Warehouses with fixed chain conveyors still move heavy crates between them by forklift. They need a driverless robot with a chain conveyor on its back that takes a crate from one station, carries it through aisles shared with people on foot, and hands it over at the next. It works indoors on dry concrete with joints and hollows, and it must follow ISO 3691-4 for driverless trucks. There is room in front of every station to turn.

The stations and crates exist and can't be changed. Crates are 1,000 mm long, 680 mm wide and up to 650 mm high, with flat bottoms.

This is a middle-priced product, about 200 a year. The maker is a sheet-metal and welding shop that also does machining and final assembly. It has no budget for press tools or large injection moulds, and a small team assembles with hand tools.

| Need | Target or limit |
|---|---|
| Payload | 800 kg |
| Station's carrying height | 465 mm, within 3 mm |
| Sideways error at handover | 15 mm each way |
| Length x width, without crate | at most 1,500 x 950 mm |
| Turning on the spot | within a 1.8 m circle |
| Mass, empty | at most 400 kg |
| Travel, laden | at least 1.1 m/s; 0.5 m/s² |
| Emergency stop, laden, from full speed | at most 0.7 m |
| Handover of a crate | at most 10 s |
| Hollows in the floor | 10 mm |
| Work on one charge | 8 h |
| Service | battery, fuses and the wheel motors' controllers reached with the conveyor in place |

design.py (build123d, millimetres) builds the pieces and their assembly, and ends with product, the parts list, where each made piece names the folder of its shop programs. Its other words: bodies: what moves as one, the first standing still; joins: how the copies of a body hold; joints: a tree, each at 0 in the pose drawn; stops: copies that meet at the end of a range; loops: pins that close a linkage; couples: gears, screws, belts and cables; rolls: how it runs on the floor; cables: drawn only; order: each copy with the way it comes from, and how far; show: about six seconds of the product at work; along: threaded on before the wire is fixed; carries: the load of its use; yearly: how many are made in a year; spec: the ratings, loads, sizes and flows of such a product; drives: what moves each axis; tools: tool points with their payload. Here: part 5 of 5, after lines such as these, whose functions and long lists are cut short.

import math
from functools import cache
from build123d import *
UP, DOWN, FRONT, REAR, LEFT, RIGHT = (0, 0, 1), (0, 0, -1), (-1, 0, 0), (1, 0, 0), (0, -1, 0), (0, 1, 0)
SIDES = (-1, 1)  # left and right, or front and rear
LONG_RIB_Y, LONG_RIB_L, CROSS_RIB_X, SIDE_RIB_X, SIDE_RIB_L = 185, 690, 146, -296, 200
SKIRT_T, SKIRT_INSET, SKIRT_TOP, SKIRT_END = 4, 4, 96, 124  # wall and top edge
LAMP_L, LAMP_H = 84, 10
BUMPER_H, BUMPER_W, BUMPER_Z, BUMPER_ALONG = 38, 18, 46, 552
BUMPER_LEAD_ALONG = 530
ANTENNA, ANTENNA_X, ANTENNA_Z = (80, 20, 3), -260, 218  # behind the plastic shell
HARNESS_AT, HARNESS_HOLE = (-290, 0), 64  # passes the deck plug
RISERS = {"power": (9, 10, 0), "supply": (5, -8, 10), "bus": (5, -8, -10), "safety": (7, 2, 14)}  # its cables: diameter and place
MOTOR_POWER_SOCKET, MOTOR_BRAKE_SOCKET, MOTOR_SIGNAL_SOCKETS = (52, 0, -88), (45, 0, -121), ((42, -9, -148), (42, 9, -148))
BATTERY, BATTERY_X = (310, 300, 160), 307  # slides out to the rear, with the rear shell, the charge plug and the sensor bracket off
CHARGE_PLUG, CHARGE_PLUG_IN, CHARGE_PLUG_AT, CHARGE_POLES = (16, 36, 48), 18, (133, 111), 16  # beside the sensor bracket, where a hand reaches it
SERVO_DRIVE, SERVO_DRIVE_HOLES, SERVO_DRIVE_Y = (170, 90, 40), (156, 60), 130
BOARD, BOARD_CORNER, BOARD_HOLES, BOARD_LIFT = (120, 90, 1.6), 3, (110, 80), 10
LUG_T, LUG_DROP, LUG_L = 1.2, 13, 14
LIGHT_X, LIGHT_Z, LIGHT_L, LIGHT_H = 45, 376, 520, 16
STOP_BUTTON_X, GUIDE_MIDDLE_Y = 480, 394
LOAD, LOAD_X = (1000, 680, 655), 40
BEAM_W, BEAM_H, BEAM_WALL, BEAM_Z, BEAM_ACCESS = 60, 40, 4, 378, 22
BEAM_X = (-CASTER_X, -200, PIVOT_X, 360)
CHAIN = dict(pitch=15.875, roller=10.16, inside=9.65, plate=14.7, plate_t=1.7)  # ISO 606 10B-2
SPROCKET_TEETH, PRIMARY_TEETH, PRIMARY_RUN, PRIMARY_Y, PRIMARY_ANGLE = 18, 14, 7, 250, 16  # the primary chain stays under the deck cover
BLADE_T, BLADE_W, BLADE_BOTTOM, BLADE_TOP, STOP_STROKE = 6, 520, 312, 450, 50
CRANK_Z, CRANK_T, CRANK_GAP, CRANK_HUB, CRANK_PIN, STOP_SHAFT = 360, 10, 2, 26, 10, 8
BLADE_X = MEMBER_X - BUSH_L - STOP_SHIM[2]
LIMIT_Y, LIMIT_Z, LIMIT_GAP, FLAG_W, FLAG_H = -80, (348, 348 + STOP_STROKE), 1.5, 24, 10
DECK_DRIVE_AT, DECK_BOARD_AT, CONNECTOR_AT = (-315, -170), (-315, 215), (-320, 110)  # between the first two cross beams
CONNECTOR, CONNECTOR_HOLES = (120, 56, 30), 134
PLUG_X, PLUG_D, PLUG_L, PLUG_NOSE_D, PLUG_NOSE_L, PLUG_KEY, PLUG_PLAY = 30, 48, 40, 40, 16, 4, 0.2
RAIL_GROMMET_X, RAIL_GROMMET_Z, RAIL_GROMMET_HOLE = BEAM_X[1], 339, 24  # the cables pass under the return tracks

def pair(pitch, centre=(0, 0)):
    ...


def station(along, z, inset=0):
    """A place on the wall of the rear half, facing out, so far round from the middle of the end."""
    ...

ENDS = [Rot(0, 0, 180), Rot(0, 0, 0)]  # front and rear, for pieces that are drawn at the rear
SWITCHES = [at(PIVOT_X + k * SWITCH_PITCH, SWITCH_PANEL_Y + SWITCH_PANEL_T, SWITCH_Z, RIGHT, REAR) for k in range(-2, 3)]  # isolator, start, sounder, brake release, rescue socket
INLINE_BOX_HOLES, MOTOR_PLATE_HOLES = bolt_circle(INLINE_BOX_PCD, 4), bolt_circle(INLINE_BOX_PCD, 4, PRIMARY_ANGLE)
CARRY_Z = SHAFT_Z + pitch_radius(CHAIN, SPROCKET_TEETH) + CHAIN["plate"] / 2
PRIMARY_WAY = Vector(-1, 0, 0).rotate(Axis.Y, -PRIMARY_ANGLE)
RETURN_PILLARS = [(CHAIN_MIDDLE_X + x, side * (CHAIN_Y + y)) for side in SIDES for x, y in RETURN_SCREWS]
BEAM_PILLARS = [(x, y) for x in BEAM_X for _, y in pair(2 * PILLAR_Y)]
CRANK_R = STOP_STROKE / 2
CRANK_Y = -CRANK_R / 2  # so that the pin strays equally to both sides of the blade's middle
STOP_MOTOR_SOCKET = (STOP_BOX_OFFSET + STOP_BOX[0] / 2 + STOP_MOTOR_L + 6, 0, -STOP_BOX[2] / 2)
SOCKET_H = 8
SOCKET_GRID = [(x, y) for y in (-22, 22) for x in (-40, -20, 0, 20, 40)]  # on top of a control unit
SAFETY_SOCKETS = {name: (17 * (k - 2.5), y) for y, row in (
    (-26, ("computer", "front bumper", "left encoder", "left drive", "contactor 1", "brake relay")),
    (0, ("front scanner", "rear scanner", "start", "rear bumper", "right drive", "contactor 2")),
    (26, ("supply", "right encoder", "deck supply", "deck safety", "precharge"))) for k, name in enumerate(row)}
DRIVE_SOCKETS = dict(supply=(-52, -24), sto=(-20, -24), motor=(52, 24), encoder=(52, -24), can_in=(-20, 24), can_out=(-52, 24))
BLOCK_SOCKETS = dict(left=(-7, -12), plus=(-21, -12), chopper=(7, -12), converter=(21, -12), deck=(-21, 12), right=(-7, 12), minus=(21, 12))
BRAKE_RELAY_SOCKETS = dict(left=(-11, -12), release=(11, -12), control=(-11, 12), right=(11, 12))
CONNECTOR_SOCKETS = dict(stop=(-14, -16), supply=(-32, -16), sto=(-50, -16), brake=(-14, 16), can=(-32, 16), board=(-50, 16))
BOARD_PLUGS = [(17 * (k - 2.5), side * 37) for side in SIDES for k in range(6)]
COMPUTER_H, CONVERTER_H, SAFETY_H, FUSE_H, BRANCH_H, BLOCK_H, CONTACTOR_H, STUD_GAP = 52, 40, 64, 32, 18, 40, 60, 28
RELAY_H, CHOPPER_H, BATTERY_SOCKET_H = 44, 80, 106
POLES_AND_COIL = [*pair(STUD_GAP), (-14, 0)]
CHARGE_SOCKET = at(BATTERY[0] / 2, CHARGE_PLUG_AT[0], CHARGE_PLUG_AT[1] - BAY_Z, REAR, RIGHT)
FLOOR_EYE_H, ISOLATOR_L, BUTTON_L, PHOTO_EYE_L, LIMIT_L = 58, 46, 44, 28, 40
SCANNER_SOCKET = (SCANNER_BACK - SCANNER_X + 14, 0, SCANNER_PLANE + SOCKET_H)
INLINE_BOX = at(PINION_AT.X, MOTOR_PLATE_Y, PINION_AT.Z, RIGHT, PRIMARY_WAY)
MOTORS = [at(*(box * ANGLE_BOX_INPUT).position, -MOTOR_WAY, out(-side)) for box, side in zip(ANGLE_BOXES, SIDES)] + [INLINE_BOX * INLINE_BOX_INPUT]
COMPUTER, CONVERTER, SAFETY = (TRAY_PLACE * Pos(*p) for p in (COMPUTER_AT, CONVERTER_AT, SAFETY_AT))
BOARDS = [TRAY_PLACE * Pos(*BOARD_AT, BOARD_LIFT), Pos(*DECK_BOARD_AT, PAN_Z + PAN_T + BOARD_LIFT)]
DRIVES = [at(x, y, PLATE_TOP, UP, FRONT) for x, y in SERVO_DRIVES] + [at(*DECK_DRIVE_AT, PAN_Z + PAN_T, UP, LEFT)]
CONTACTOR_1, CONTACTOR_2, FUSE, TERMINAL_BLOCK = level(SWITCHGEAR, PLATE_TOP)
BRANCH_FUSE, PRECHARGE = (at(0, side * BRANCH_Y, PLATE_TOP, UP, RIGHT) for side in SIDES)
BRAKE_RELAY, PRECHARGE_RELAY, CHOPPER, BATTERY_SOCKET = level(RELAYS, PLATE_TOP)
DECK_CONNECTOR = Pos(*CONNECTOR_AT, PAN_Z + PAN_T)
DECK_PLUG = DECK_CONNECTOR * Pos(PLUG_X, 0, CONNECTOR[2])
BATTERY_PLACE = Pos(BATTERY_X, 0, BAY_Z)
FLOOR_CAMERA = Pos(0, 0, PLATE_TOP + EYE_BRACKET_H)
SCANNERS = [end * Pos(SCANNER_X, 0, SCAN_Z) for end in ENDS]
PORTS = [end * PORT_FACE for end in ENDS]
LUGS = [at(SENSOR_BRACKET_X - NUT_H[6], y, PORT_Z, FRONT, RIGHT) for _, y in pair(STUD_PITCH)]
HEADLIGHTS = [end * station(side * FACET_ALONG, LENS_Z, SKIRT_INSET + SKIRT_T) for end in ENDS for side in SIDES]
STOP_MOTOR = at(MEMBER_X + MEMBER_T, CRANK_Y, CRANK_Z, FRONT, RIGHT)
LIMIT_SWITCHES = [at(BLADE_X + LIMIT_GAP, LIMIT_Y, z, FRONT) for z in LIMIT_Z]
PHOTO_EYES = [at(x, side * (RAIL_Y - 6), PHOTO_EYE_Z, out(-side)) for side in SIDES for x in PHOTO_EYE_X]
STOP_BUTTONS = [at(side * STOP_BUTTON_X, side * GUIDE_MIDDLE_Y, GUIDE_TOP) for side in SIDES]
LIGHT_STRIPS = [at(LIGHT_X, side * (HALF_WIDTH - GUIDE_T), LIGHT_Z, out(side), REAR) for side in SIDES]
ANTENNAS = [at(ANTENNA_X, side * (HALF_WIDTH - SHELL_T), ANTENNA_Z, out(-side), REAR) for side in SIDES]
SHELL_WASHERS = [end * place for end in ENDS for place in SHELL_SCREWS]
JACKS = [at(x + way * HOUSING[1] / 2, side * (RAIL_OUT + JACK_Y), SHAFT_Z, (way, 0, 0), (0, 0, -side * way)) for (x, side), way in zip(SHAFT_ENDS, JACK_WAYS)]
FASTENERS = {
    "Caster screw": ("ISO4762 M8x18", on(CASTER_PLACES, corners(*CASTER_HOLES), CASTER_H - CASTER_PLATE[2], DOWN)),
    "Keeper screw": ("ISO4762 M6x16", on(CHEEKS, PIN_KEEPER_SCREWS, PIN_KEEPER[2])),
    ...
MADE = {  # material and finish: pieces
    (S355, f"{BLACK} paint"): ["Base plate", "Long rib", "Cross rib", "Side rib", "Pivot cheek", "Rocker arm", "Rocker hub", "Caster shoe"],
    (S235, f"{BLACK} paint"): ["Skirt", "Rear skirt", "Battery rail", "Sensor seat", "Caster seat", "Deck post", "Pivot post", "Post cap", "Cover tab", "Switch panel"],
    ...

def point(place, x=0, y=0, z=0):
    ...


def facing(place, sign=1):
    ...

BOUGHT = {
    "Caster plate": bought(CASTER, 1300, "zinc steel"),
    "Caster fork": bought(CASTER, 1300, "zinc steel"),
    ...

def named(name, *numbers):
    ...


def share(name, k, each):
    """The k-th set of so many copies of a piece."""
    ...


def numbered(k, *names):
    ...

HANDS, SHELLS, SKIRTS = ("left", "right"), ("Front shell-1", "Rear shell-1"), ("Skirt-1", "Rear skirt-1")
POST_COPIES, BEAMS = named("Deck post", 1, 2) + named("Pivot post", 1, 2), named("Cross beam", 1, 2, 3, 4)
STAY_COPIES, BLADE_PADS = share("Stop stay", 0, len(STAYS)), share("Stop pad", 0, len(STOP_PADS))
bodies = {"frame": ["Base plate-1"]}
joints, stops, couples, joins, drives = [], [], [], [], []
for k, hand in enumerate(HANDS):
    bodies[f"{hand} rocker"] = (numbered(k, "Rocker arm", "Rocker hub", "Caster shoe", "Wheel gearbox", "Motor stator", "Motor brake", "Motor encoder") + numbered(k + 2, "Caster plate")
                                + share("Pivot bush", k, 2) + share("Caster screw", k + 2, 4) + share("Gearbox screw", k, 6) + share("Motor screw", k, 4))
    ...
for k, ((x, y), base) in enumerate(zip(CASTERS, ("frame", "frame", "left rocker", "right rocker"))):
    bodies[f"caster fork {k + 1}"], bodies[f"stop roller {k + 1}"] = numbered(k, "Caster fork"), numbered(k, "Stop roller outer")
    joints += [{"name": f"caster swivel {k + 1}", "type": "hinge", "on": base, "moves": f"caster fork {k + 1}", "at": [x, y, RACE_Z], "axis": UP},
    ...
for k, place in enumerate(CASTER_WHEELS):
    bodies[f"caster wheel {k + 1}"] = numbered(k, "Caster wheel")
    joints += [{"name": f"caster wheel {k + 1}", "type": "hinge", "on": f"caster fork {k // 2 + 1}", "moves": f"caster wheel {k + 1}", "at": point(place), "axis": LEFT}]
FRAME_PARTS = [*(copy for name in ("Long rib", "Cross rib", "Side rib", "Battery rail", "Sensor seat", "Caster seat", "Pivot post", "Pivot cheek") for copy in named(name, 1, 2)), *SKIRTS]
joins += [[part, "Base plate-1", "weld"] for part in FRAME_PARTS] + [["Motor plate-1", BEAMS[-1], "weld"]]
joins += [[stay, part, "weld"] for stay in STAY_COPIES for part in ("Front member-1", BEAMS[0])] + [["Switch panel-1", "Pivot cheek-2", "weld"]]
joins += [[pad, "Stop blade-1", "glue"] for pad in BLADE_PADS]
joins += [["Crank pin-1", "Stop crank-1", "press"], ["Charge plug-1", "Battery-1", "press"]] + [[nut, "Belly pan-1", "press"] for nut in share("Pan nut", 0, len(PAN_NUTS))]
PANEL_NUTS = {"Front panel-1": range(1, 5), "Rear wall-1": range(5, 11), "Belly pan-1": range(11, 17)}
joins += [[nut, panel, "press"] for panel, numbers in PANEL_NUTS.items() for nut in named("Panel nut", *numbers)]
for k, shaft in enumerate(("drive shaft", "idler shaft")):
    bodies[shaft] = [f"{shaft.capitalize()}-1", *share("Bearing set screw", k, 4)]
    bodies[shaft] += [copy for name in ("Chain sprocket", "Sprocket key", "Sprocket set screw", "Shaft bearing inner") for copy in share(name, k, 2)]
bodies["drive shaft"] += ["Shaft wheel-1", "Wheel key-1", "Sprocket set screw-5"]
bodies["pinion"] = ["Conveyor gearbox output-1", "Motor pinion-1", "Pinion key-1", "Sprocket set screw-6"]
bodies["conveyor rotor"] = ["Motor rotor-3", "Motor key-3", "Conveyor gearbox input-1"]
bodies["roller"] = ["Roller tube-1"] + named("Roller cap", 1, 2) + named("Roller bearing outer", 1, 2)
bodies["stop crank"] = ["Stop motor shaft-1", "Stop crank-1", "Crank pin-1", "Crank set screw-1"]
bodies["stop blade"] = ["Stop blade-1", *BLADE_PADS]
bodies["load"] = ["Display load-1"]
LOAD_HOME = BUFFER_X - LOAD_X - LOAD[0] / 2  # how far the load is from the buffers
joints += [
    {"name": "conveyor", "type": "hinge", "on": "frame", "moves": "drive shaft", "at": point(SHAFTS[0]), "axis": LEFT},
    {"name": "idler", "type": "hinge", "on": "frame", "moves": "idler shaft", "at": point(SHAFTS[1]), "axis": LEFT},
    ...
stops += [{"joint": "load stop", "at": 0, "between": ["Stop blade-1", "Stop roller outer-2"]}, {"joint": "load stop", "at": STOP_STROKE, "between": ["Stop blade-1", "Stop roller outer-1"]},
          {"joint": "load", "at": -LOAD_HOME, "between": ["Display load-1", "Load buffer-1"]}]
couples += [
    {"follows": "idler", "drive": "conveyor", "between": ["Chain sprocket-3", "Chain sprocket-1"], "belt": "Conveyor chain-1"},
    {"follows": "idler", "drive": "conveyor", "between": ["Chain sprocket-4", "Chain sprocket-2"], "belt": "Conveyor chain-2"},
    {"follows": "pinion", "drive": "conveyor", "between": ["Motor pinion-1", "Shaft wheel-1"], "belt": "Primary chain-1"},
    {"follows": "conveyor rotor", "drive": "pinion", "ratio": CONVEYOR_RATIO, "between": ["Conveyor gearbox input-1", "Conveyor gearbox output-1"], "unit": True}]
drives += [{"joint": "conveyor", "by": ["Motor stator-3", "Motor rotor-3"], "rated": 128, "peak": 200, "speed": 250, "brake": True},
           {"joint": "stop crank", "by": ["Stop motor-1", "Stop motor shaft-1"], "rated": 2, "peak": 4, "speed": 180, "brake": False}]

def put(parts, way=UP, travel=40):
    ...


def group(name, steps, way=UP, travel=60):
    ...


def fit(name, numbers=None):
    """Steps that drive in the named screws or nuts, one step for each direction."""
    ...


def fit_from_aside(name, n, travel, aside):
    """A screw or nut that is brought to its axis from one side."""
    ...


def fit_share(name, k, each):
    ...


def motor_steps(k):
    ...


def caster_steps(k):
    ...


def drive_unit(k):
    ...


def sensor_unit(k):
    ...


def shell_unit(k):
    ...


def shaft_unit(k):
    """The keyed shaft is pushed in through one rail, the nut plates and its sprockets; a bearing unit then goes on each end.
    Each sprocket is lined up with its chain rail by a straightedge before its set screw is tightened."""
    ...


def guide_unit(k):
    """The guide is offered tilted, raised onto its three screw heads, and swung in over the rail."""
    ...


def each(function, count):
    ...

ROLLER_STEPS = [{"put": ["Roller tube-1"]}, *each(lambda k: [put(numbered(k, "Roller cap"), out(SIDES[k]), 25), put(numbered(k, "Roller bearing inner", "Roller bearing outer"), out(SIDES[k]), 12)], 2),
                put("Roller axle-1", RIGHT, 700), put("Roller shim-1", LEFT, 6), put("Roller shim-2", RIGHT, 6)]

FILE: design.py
PAN_STEPS = [{"put": ["Belly pan-1"]}, *fit("Panel nut", PANEL_NUTS["Belly pan-1"]), *fit("Pan nut"), put(named("Pan standoff", 1, 2, 3, 4), DOWN, 15),
             put(["Servo drive-3", "Deck connector-1", *share("Return pillar", 0, len(RETURN_PILLARS))]), *fit_share("Drive screw", 2, 4), *fit("Connector screw"),
             put(["IO board-2", *named("Return track", 1, 2)]), *fit_share("Board screw", 1, 4), *fit("Return track screw")]
GEARMOTOR_STEPS = [{"put": ["Conveyor gearbox-1", "Conveyor gearbox input-1", "Conveyor gearbox output-1"]}, *motor_steps(2),
                   put("Pinion key-1", PRIMARY_WAY, 10), put("Motor pinion-1", RIGHT, 60), *fit("Sprocket set screw", [6])]
REAR_WALL_STEPS = [{"put": ["Rear wall-1"]}, *fit("Panel nut", PANEL_NUTS["Rear wall-1"]), put(named("Buffer stem", 1, 2), FRONT),
                   put(named("Load buffer", 1, 2), FRONT), *fit("Buffer screw")]
DECK_STEPS = [
    {"put": ["Left rail-1"]}, put(BEAMS + ["Front member-1"], RIGHT), *[put(stay, RIGHT, 600) for stay in STAY_COPIES], put("Right rail-1", RIGHT), put(named("Chain rail", 1, 2), UP, 170),
    put(named("Roller arm", 1, 2), FRONT, 60), put("Motor plate-1", REAR, 60), put(named("Jack lug", 1, 3), LEFT), put(named("Jack lug", 2, 4), RIGHT),
    *group("conveyor gearmotor", GEARMOTOR_STEPS, LEFT, 80),
    *[fit_from_aside("Conveyor gearbox screw", n, 27, 2 * ((INLINE_BOX * Pos(*p)).position - INLINE_BOX.position)) for n, p in enumerate(INLINE_BOX_HOLES, 1)],
    put(["Stop motor-1", "Stop motor shaft-1"], REAR, 25), *fit("Stop motor screw"), put(named("Limit switch", 1, 2), FRONT, 45), *fit("Limit switch nut"),
    *group("crank", [{"put": ["Stop crank-1"]}, put("Crank pin-1", FRONT, 15)], FRONT, 20), *fit("Crank set screw"),
    put(named("Stop bush", 1, 2, 3, 4), FRONT), put(share("Stop shim", 0, 4), FRONT), *each(lambda k: [put(numbered(k, "Stop roller inner", "Stop roller outer"), FRONT)], 4),
    *group("blade", [{"put": ["Stop blade-1"]}, put(BLADE_PADS, REAR)], FRONT, 40), put(share("Stop shim", 1, 4), FRONT), put(named("Blade keeper", 1, 2), FRONT),
    put(named("Keeper plate", 1, 2), UP, 70), *fit("Bush screw"),
    *each(shaft_unit, 2),
    put(named("Chain track", 1, 2), UP, 140), *fit("Track screw"),
    {"put": ["Primary chain-1"] + named("Conveyor chain", 1, 2), "in_place": "wound"},  # each is closed with its connecting link
    *each(lambda k: group(f"jack {k + 1}", [{"put": numbered(k, "Jack screw")}, put(numbered(k, "Jack nut"), facing(JACKS[k]), 45)], facing(JACKS[k]), 30), 4),
    *group("roller", ROLLER_STEPS, FRONT, 60), *fit("Roller screw"),
    *group("front panel", [{"put": ["Front panel-1"]}, *fit("Panel nut", PANEL_NUTS["Front panel-1"])], FRONT), *group("rear wall", REAR_WALL_STEPS, REAR),
    *group("belly pan", PAN_STEPS, DOWN, 70), *[put(named("Panel shim", *numbers), way) for numbers, way in zip(PANEL_NUTS.values(), (FRONT, REAR, DOWN))],
    *fit("Panel screw"), put("Rail grommet-1", LEFT, 10), put("Rail grommet-2", RIGHT, 10), *fit("Guide hook screw"),
    put(named("Guide strip", 1, 2), UP, 110), *fit("Strip screw"), put(named("Load sensor", 1, 2), LEFT, 15), put(named("Load sensor", 3, 4), RIGHT, 15), *fit("Load sensor nut"),
    put(share("Cover pillar", 0, len(BEAM_PILLARS)) + named("Nose pillar", 1, 2)), *each(guide_unit, 2), *fit("Guide screw")]
SWITCH_STEPS = [put("Isolator-1", LEFT, 25), put("Switch nut-3", RIGHT, 20),
                put(numbered(0, "Start button", "Sounder", "Brake release", "Rescue socket"), RIGHT, 50), put(named("Switch nut", 4, 5, 6, 7), LEFT, 45)]
TRAY_STEPS = [{"put": ["Electronics tray-1"]}, put(["Computer-1", "Converter-1", "Safety controller-1"] + named("Board pillar", 1, 2, 3, 4)), *fit("Unit screw"),
              put("IO board-1"), *fit_share("Board screw", 0, 4)]
order = [
    {"put": ["Base plate-1"]}, put(named("Long rib", 1, 2)), put(FRAME_PARTS[2:], UP, 60),
    put(POST_COPIES[:2] + ["Switch panel-1"]), put(named("Post cap", 1, 2, 3, 4)), put(named("Cover tab", 1, 2, 3, 4), REAR), put(named("Travel pad", 1, 2, 3, 4)),
    *each(caster_steps, 2), *each(drive_unit, 2), put(named("Wheel house", 1, 2), UP, 190), *fit("Wheel house screw"),
    *group("floor camera", [{"put": ["Camera bracket-1"]}, put("Floor camera-1", DOWN, 110), *fit("Camera screw")]), *fit("Camera bracket screw"),
    put(named("Servo drive", 1, 2) + named("Contactor", 1, 2) + named("Rubber mount", 1, 2, 3, 4)
        + numbered(0, "Main fuse", "Branch fuse", "Precharge resistor", "Precharge relay", "Brake relay", "Brake chopper", "Terminal block", "Battery socket"), UP, 60),
    *fit("Drive screw", range(1, 9)), *fit("Switchgear screw"), *group("electronics", TRAY_STEPS), *fit("Tray screw"),
    *SWITCH_STEPS, put("Battery-1", REAR, 460), *fit("Battery screw"), *each(sensor_unit, 2), *fit("Sensor bracket screw"), put("Charge plug-1", REAR, 20),
    *[put(f"Headlight-{k + 1}", facing(place, -1), 3.5) for k, place in enumerate(HEADLIGHTS)], put("Bumper-1", FRONT, 260), put("Bumper-2", REAR, 260),
    *each(shell_unit, 2), *[put(f"Shell washer-{k + 1}", facing(place), 5) for k, place in enumerate(SHELL_WASHERS)], *fit("Shell screw"),
    *group("top cover", [{"put": ["Top cover-1"]}, put("Cover grommet-1", UP, 10), put(named("Hatch insert", 1, 2, 3, 4), DOWN, 10)], UP, 160),
    put(named("Top cover washer", 1, 2, 3, 4)), *fit("Top cover screw"),
    *group("deck", DECK_STEPS, UP, 90), *fit("Deck bolt"), put("Deck plug-1", UP, 30), put("Pan grommet-1", UP, 10),
    put("Hatch lid-1", UP, 320), *fit_share("Hatch screw", 0, 4), put("Pan lid-1", UP, 280), *fit_share("Hatch screw", 1, 4),
    {"put": ["Deck cover-1"], "path": [[0, 0, 35], [-100, 0, 0], [0, 0, 120]]}, *fit("Deck cover screw"), put("Display load-1", UP, 140)]

# Rails
#   51.2 V, 60 A (160 A for seconds): battery > its socket > 80 A fuse > isolator > contactor 1 > contactor 2 > terminal block, all in 16 mm2;
#     from the block, each through its own 30 A fuse, one 2 x 4 mm2 cable to each servo drive (20 A rated, 55 A peak) and to the brake chopper.
#     Contactor 1 closes first; the precharge relay then lays the resistor across contactor 2 for a second, and opens again.
#   24 V, 10 A: converter, fed through the 10 A branch fuse from ahead of the contactors > computer, base IO board and safety
#     controller, which passes it on to the drives' logic, the brake relay and the deck IO board, beside a switched core for the stop motor.
#   Charge, 58.4 V 30 A: two studs > charge plug > the battery's own fuse and charge switch, which keeps them dead until the charger answers.
#   All that goes up to the deck passes one plug, which is mated from above with the deck cover off.
# Motors
#   Left wheel, right wheel, conveyor: servo drives 1, 2, 3, by a phase cable and an encoder cable each.
#   Brakes, 24 V 0.5 A, each on a cable of its own: the wheels' from the brake relay, the conveyor's from the safety controller. No drive feeds a brake.
#   Stop motor: H-bridge on the deck's IO board, 0.7 A.
# Safety
#   Inputs: scanners, bumpers, start button, the two stop buttons (two channels, in series), and the second channel of each wheel's encoder,
#     by whose speed and direction the controller switches the scanners' fields and supervises the creep speed for docking.
#   Outputs, on two channels each: safe torque off to all three drives, the brakes, both contactors, the precharge relay and the stop motor's core.
#     A stop button or bumper drops them all at once, and the brakes stop the laden robot at 1.7 m/s2, in 0.5 m. After a scanner's trip the
#     drives brake first, into the battery or the chopper, under the controller's watch.
#   Recovery: with torque off, the key switch opens the wheel brakes through the brake relay, on the robot's 24 V or on 24 V from the rescue socket.
# Inputs
#   Load sensors and limit switches: deck IO board. Floor camera, obstacle camera, antennas: computer.
#   CAN 1: computer > base IO board > drives 1 and 2 > battery. CAN 2: computer > deck IO board > drive 3.
#     The units at the ends of each bus have their terminators switched in.
# Lamps: headlights on the base IO board, light strips on the deck's. The two boards are alike, and lacquered against dust and damp;
#   the base's drives the sounder from its motor plug, and its sensor plugs are spare.
# Board plugs, so that no lead fits a header of another pin-out: supply JST VH 3, CAN PH 3, lamps XH 2, motor XA 2, sensors XH 3.

LOOM_Z, LANE_Z = 356, 315  # of the cables that cross the belly pan, and of those that lie on it
PLUG_LOOP_Z, GUIDE_LOOP = 436, 180  # service loops: the top of the deck plug's, and the depth of those in the guides


def cable(d, colour, path, carrier=None):
    """Rounds the corners of a path to a little over three diameters. A carrier takes the first corner along."""
    path = [Vector(*p) for p in path]
    ways = [(b - a).normalized() for a, b in zip(path, path[1:])]
    points = [(path[0], ways[0])]
    for corner, before, after in zip(path[1:], ways, ways[1:]):
        cut = 3.2 * d * math.tan(math.radians(before.get_angle(after)) / 2)
        if cut > 0.5:
            points += [(corner - before * cut, before), (corner + after * cut, after)]
    points.append((path[-1], ways[-1]))
    return {"d": d, "finish": f"{colour} rubber",
            "through": [[carrier if carrier and k < 3 else "frame", [round(v, 1) for v in p], [round(v, 3) for v in way]] for k, (p, way) in enumerate(points)]}


def rise(p, z):
    """From a socket straight up to a level."""
    return [p, (p[0], p[1], z)]


def drop(p, z):
    return rise(p, z)[::-1]


def arch(a, b, z, *via):
    return rise(a, z) + [(x, y, z) for x, y in via] + drop(b, z)


def mouth(unit, xy, height):
    return point(unit, *xy, height + SOCKET_H)

def drive(k, name):
    return mouth(DRIVES[k], DRIVE_SOCKETS[name], SERVO_DRIVE[2])


def board(k, plug):
    return point(BOARDS[k], *BOARD_PLUGS[plug], BOARD[2])


def leave(place, socket, way, clear):
    """From a socket's mouth out along its axis."""
    return [point(place, *(Vector(socket) + Vector(way) * reach)) for reach in (0, clear)]


def riser(name, colour, socket, z):
    """Up through the grommets of top cover and belly pan, and in a service loop over and down into the deck plug."""
    d, dx, dy = RISERS[name]
    way = [(HARNESS_AT[0] + dx, HARNESS_AT[1] + dy, height) for height in (z, PLUG_LOOP_Z - dy)]
    return cable(d, colour, rise(socket, z) + way + drop(point(DECK_PLUG, dx, -dy, PLUG_L), PLUG_LOOP_Z - dy))


def slack_loop(k, socket, clear, z, target):
    """From a wheel motor's socket up and over, with room for the rocker's travel."""
    lead = leave(MOTORS[k], socket, REAR, clear)
    return [lead[0], *arch(lead[1], target, z)]


def round_hatch(socket, lane, z, target):
    """From the conveyor motor's socket forward under the rear beams, along the pan beside its opening, and up into the front bay."""
    lead, (x, y), front = leave(MOTORS[2], socket, REAR, 60), lane, BEAM_X[1] - 45
    return [*lead, (x, lead[1][1], LANE_Z), (x, y, LANE_Z), (front, y, LANE_Z), (front, y, z), *drop(target, z)]


def through_rail(side, lane):
    """Under the return track and out through a rail's grommet."""
    dx, dz = ((-5, -1), (0, -1), (5, -1), (-2.5, -5.5), (2.5, -5.5))[lane]
    return [(RAIL_GROMMET_X + dx, side * y, z + dz) for y, z in ((240, LOOM_Z), (285, RAIL_GROMMET_Z), (GUIDE_MIDDLE_Y - 2, RAIL_GROMMET_Z))]


def from_guide(way, plug):
    """In through a rail's grommet, and under the second cross beam to the deck's board."""
    x, _, z = way[0]
    return [*way[::-1], (x, DECK_BOARD_AT[1], z), *drop(board(1, plug), z)]


def from_stop(lead, plug):
    """From the load stop under the first cross beam, and behind it to the deck's board."""
    x, (_, y, z) = BEAM_X[0] + BEAM_W / 2 + 4, lead[-1]
    return [*lead, (x, y, z), (x, DECK_BOARD_AT[1], z), *drop(board(1, plug), z)]


def to_stop_button(k, lane):
    """With a service loop, so that the guide can be stood on the floor while it is still plugged in."""
    way, button, low, high = through_rail(SIDES[k], lane), point(STOP_BUTTONS[k], z=-BUTTON_L - SOCKET_H), 430 + 5 * lane, 505 + 5 * lane
    (x, y, _), bight = way[-1], way[-1][0] - SIDES[k] * GUIDE_LOOP
    return [*way, (x, y, low), (bight, y + 8, low), (bight, y + 8, high), *drop(button, high)]


def from_light_strip(k):
    """From a light strip, with a service loop inside the guide, to the deck's board."""
    way, lead = through_rail(SIDES[k], 3), leave(LIGHT_STRIPS[k], (-LIGHT_L / 2 - 14, 0, -4.5), FRONT, GUIDE_LOOP)
    return [*lead, (lead[1][0], *way[-1][1:]), *from_guide(way, 3 + k)]


computer = [mouth(COMPUTER, xy, COMPUTER_H) for xy in SOCKET_GRID[:8]]
converter = [mouth(CONVERTER, xy, CONVERTER_H) for xy in SOCKET_GRID[:8:2]]
safety, terminal, brake_relay, connector = ({name: mouth(place, xy, height) for name, xy in table.items()} for place, table, height in (
    (SAFETY, SAFETY_SOCKETS, SAFETY_H), (TERMINAL_BLOCK, BLOCK_SOCKETS, BLOCK_H), (BRAKE_RELAY, BRAKE_RELAY_SOCKETS, RELAY_H), (DECK_CONNECTOR, CONNECTOR_SOCKETS, CONNECTOR[2])))
fuse = [mouth(FUSE, xy, FUSE_H) for xy in pair(STUD_GAP)]
branch_fuse, precharge = ([mouth(place, xy, BRANCH_H) for xy in pair(STUD_GAP)] for place in (BRANCH_FUSE, PRECHARGE))
*contactor, precharge_relay, battery = ([mouth(place, xy, height) for xy in POLES_AND_COIL] for place, height in (
    (CONTACTOR_1, CONTACTOR_H), (CONTACTOR_2, CONTACTOR_H), (PRECHARGE_RELAY, RELAY_H), (BATTERY_SOCKET, BATTERY_SOCKET_H)))
isolator = sorted((leave(SWITCHES[0], (0, y, -ISOLATOR_L - SOCKET_H), DOWN, 60) for _, y in pair(22)), key=lambda lead: lead[0][2])
start, sounder, release, rescue = (leave(place, (0, 0, -BUTTON_L), DOWN, clear) for place, clear in zip(SWITCHES[1:], (40, 46, 52, 52)))
scanner = [point(place, *SCANNER_SOCKET) for place in SCANNERS]
bumper = [leave(end * station(BUMPER_LEAD_ALONG, BUMPER_Z, SKIRT_INSET), (0, 0, 0), DOWN, 36) for end in ENDS]
lamp = [point(place, 0, LAMP_H / 2 + 10, -6) for place in HEADLIGHTS]
LANE, PAST_POST = BATTERY[1] / 2 + 25, 370  # the cable lanes beside the battery, and where the lamps' leads cross to them


def from_panel(lead, y, x, target):
    """From the switch panel past the pivot post, and forward along the right of the switchgear, at its own height."""
    z = lead[1][2]
    return [*lead, (CROSS_RIB_X, lead[1][1], z), (0, y, z), (x, y, z), *drop(target, z)]


def charge_lead(k):
    """From a stud's lug out of the side of the sensor bracket, and round into the charge plug."""
    lug = point(LUGS[k], 0, LUG_DROP, LUG_L)
    pole, bend = leave(BATTERY_PLACE * CHARGE_SOCKET, (0, -SIDES[k] * CHARGE_POLES / 2, CHARGE_PLUG[2] - CHARGE_PLUG_IN), UP, 21)
    return [lug, (bend[0], *lug[1:]), bend, pole]


cables = [
    cable(8, "red", arch(battery[0], fuse[0], 180)),
    cable(8, "black", arch(battery[1], terminal["minus"], 200)),
    cable(8, "red", isolator[1] + [(60, LANE, isolator[1][1][2]), (60, 0, isolator[1][1][2])] + drop(fuse[1], isolator[1][1][2])),
    cable(8, "red", isolator[0] + [(-40, LANE, isolator[0][1][2])] + drop(contactor[0][0], isolator[0][1][2])),
    cable(8, "red", arch(contactor[0][1], contactor[1][0], 135)),
    cable(8, "red", arch(contactor[1][1], terminal["plus"], 150)),
    cable(9, "orange", arch(terminal["left"], drive(0, "supply"), 165)),
    cable(9, "orange", arch(terminal["right"], drive(1, "supply"), 130)),
    cable(9, "orange", arch(terminal["chopper"], mouth(CHOPPER, (0, 0), CHOPPER_H), 160)),
    riser("power", "orange", terminal["deck"], 180),
    cable(9, "orange", arch(connector["supply"], drive(2, "supply"), 405)),
    cable(4, "red", arch(contactor[0][0], branch_fuse[1], 128)),
    cable(4, "red", arch(branch_fuse[0], converter[2], 160)),
    cable(3, "red", arch(contactor[1][0], precharge_relay[0], 118)),
    cable(3, "red", arch(precharge_relay[1], precharge[0], 106)),
    cable(3, "red", arch(precharge[1], contactor[1][1], 124)),
    cable(4, "black", arch(terminal["converter"], converter[2], 210)),
    *[cable(6, colour, charge_lead(k)) for k, colour in enumerate(("black", "red"))],

    *[cable(d, colour, slack_loop(k, socket, clear, z, target), f"{hand} rocker") for k, hand in enumerate(HANDS) for d, colour, socket, clear, z, target in (
        (9, "orange", MOTOR_POWER_SOCKET, 36, 236, drive(k, "motor")), (6, "green", MOTOR_SIGNAL_SOCKETS[0], 26, 250, drive(k, "encoder")),
        (5, "yellow", MOTOR_SIGNAL_SOCKETS[1], 50, 224, safety[f"{hand} encoder"]), (4, "yellow", MOTOR_BRAKE_SOCKET, 30, 218, brake_relay[hand]))],
    cable(9, "orange", round_hatch(MOTOR_POWER_SOCKET, (195, -280), 420, drive(2, "motor"))),
    cable(6, "green", round_hatch(MOTOR_SIGNAL_SOCKETS[0], (210, -292), 400, drive(2, "encoder"))),
    cable(4, "yellow", round_hatch(MOTOR_BRAKE_SOCKET, (180, 232), 396, connector["brake"])),

    cable(5, "grey", arch(converter[0], computer[1], 140)),
    cable(5, "grey", arch(converter[1], board(0, 0), 134)),
    cable(5, "grey", arch(converter[3], safety["supply"], 150)),
    riser("supply", "grey", safety["deck supply"], 190),
    cable(5, "grey", arch(connector["board"], board(1, 0), 378)),
    cable(5, "violet", arch(computer[4], board(0, 1), 140)),
    cable(5, "violet", arch(board(0, 2), drive(0, "can_in"), 120)),
    cable(5, "violet", arch(drive(0, "can_out"), drive(1, "can_out"), 138)),
    cable(5, "violet", arch(battery[2], drive(1, "can_in"), 172)),
    riser("bus", "violet", computer[7], 196),
    cable(5, "violet", arch(connector["can"], board(1, 1), 378)),
    cable(5, "violet", arch(board(1, 2), drive(2, "can_in"), 420)),
    cable(5, "blue", arch(computer[5], safety["computer"], 166)),
    cable(5, "blue", arch(mouth(FLOOR_CAMERA, (0, 0), 0), computer[6], 204, (-150, -60))),
    cable(4, "blue", [point(PORTS[0], z=-SOCKET_H), *arch(point(PORTS[0], z=-SOCKET_H - 100), computer[0], 146)]),
    *[cable(3, "black", leave(place, (0, 0, ANTENNA[2] + 6), UP, 30) + drop(computer[2 + k], ANTENNA_Z)) for k, place in enumerate(ANTENNAS)],

    cable(5, "yellow", arch(scanner[0], safety["front scanner"], 246)),
    cable(5, "yellow", arch(scanner[1], safety["rear scanner"], 244, (170, LANE + 25), (-150, LANE + 25))),
    cable(4, "yellow", [bumper[0][0], *arch(bumper[0][1], safety["front bumper"], 176, (-335, -LANE))]),
    cable(4, "yellow", [bumper[1][0], *arch(bumper[1][1], safety["rear bumper"], 174, (335, LANE + 10), (-110, LANE + 10))]),
    cable(4, "yellow", from_panel(start, LANE + 25, -150, safety["start"])),
    cable(4, "yellow", from_panel(release, LANE + 15, -145, brake_relay["release"])),
    cable(4, "grey", rescue + release[::-1]),
    cable(3, "grey", from_panel(sounder, LANE + 20, -150, board(0, 5))),
    *[cable(5, "yellow", arch(safety[f"{hand} drive"], drive(k, "sto"), 156)) for k, hand in enumerate(HANDS)],
    *[cable(4, "yellow", arch(safety[f"contactor {k + 1}"], contactor[k][2], 146)) for k in range(2)],
    cable(4, "yellow", arch(safety["precharge"], precharge_relay[2], 146)),
    cable(5, "yellow", arch(safety["brake relay"], brake_relay["control"], 150)),
    riser("safety", "yellow", safety["deck safety"], 172),
    cable(5, "yellow", arch(connector["sto"], drive(2, "sto"), 428)),
    cable(4, "yellow", rise(connector["stop"], 370) + [(connector["stop"][0], 55, 370), (RAIL_GROMMET_X - 5, 55, LOOM_Z)] + to_stop_button(0, 0)),
    cable(4, "yellow", to_stop_button(0, 1)[::-1] + to_stop_button(1, 1)),

    *[cable(3, "grey", arch(lamp[k], board(0, 3), 140 + 5 * k, (-PAST_POST, lamp[k][1]), (-PAST_POST, math.copysign(LANE - 30, lamp[k][1])))) for k in (0, 1)],
    *[cable(3, "grey", rise(lamp[k], 130) + arch((PAST_POST + 20, lamp[k][1], 130), board(0, 4), 180, *[(x, math.copysign(LANE - 10, lamp[k][1])) for x in (PAST_POST + 20, -90)]))
      for k in (2, 3)],
    *[cable(3, "grey", from_light_strip(k)) for k in range(2)],
    cable(4, "grey", from_stop(leave(STOP_MOTOR, STOP_MOTOR_SOCKET, REAR, 18), 5)),
    cable(3, "grey", from_stop(leave(LIMIT_SWITCHES[0], (0, 0, -LIMIT_L), DOWN, 14), 6)),
    cable(3, "grey", from_stop(leave(LIMIT_SWITCHES[1], (0, 0, -LIMIT_L), DOWN, 14) + [(-562, LIMIT_Y + 10, 370)], 7)),
]
for k, eye in enumerate(PHOTO_EYES):
    way, tail = through_rail(SIDES[k // 2], (4, 2)[k % 2]), leave(eye, (0, 0, -PHOTO_EYE_L), DOWN, 13)
    cables.append(cable(3, "grey", tail + [(*tail[1][:2], 492), (*way[-1][:2], 492)] + from_guide(way, 8 + k)))

TURN_A_MM = 360 / (SPROCKET_TEETH * CHAIN["pitch"])  # degrees of the drive shaft


def convey(mm):
    return {"conveyor": mm * TURN_A_MM, "load": mm}


product = {
    "name": "Warehouse AMR with chain conveyor deck, 800 kg",
    "yearly": 200,
    "pieces": {
        **{name: {"folder": name.lower().replace(" ", "_").replace("-", "_"), "material": material, "finish": finish} for (material, finish), names in MADE.items() for name in names},
        **BOUGHT,
        **{name: {"bought": part} for name, (part, _) in FASTENERS.items()}},
    "bodies": bodies,
    "joins": joins,
    "joints": joints,
    "stops": stops,
    "couples": couples,
    "loops": [{"between": ["stop blade", "stop crank"], "type": "slot", "at": [BLADE_X - BLADE_T / 2, CRANK_Y, CRANK_Z - CRANK_R], "axis": REAR, "along": RIGHT}],
    "rolls": {"along": FRONT, "wheels": [[f"{hand} wheel", f"Tyre-{k + 1}"] for k, hand in enumerate(HANDS)] + [[f"caster wheel {n}", f"Caster wheel-{n}"] for n in range(1, 9)]},
    "drives": drives,
    "tools": [{"on": "Cross beam-2", "at": [LOAD_X, 0, CARRY_Z], "payload_kg": 800}],
    "carries": [{"on": named("Chain rail", 1, 2), "newtons": 7850}],  # the load reaches the rails through the chains and their tracks
    "cables": cables,
    "order": order,
    "show": [
        {"move": {"stop crank": 180}, "seconds": 1},
        {"light": True, "move": {"roll": 600}, "seconds": 1.6},
        {"move": convey(-LOAD_HOME), "seconds": 0.4},
        {"move": {"stop crank": 0}, "seconds": 1},
        {"move": convey(420), "seconds": 2.1},
        {"move": convey(0), "seconds": 2.1},
        {"move": {"stop crank": 180}, "seconds": 1},
        {"move": {"roll": 0}, "seconds": 1.6}],
    "spec": {
        "grams": 350000,
        "size": [1330, 858, None], "volts": 51.2, "run_hours": 8,
        "loads": [{"joint": "conveyor", "newton_metres": 82}, {"joint": "left wheel", "newton_metres": 43}, {"joint": "right wheel", "newton_metres": 43}]},
}
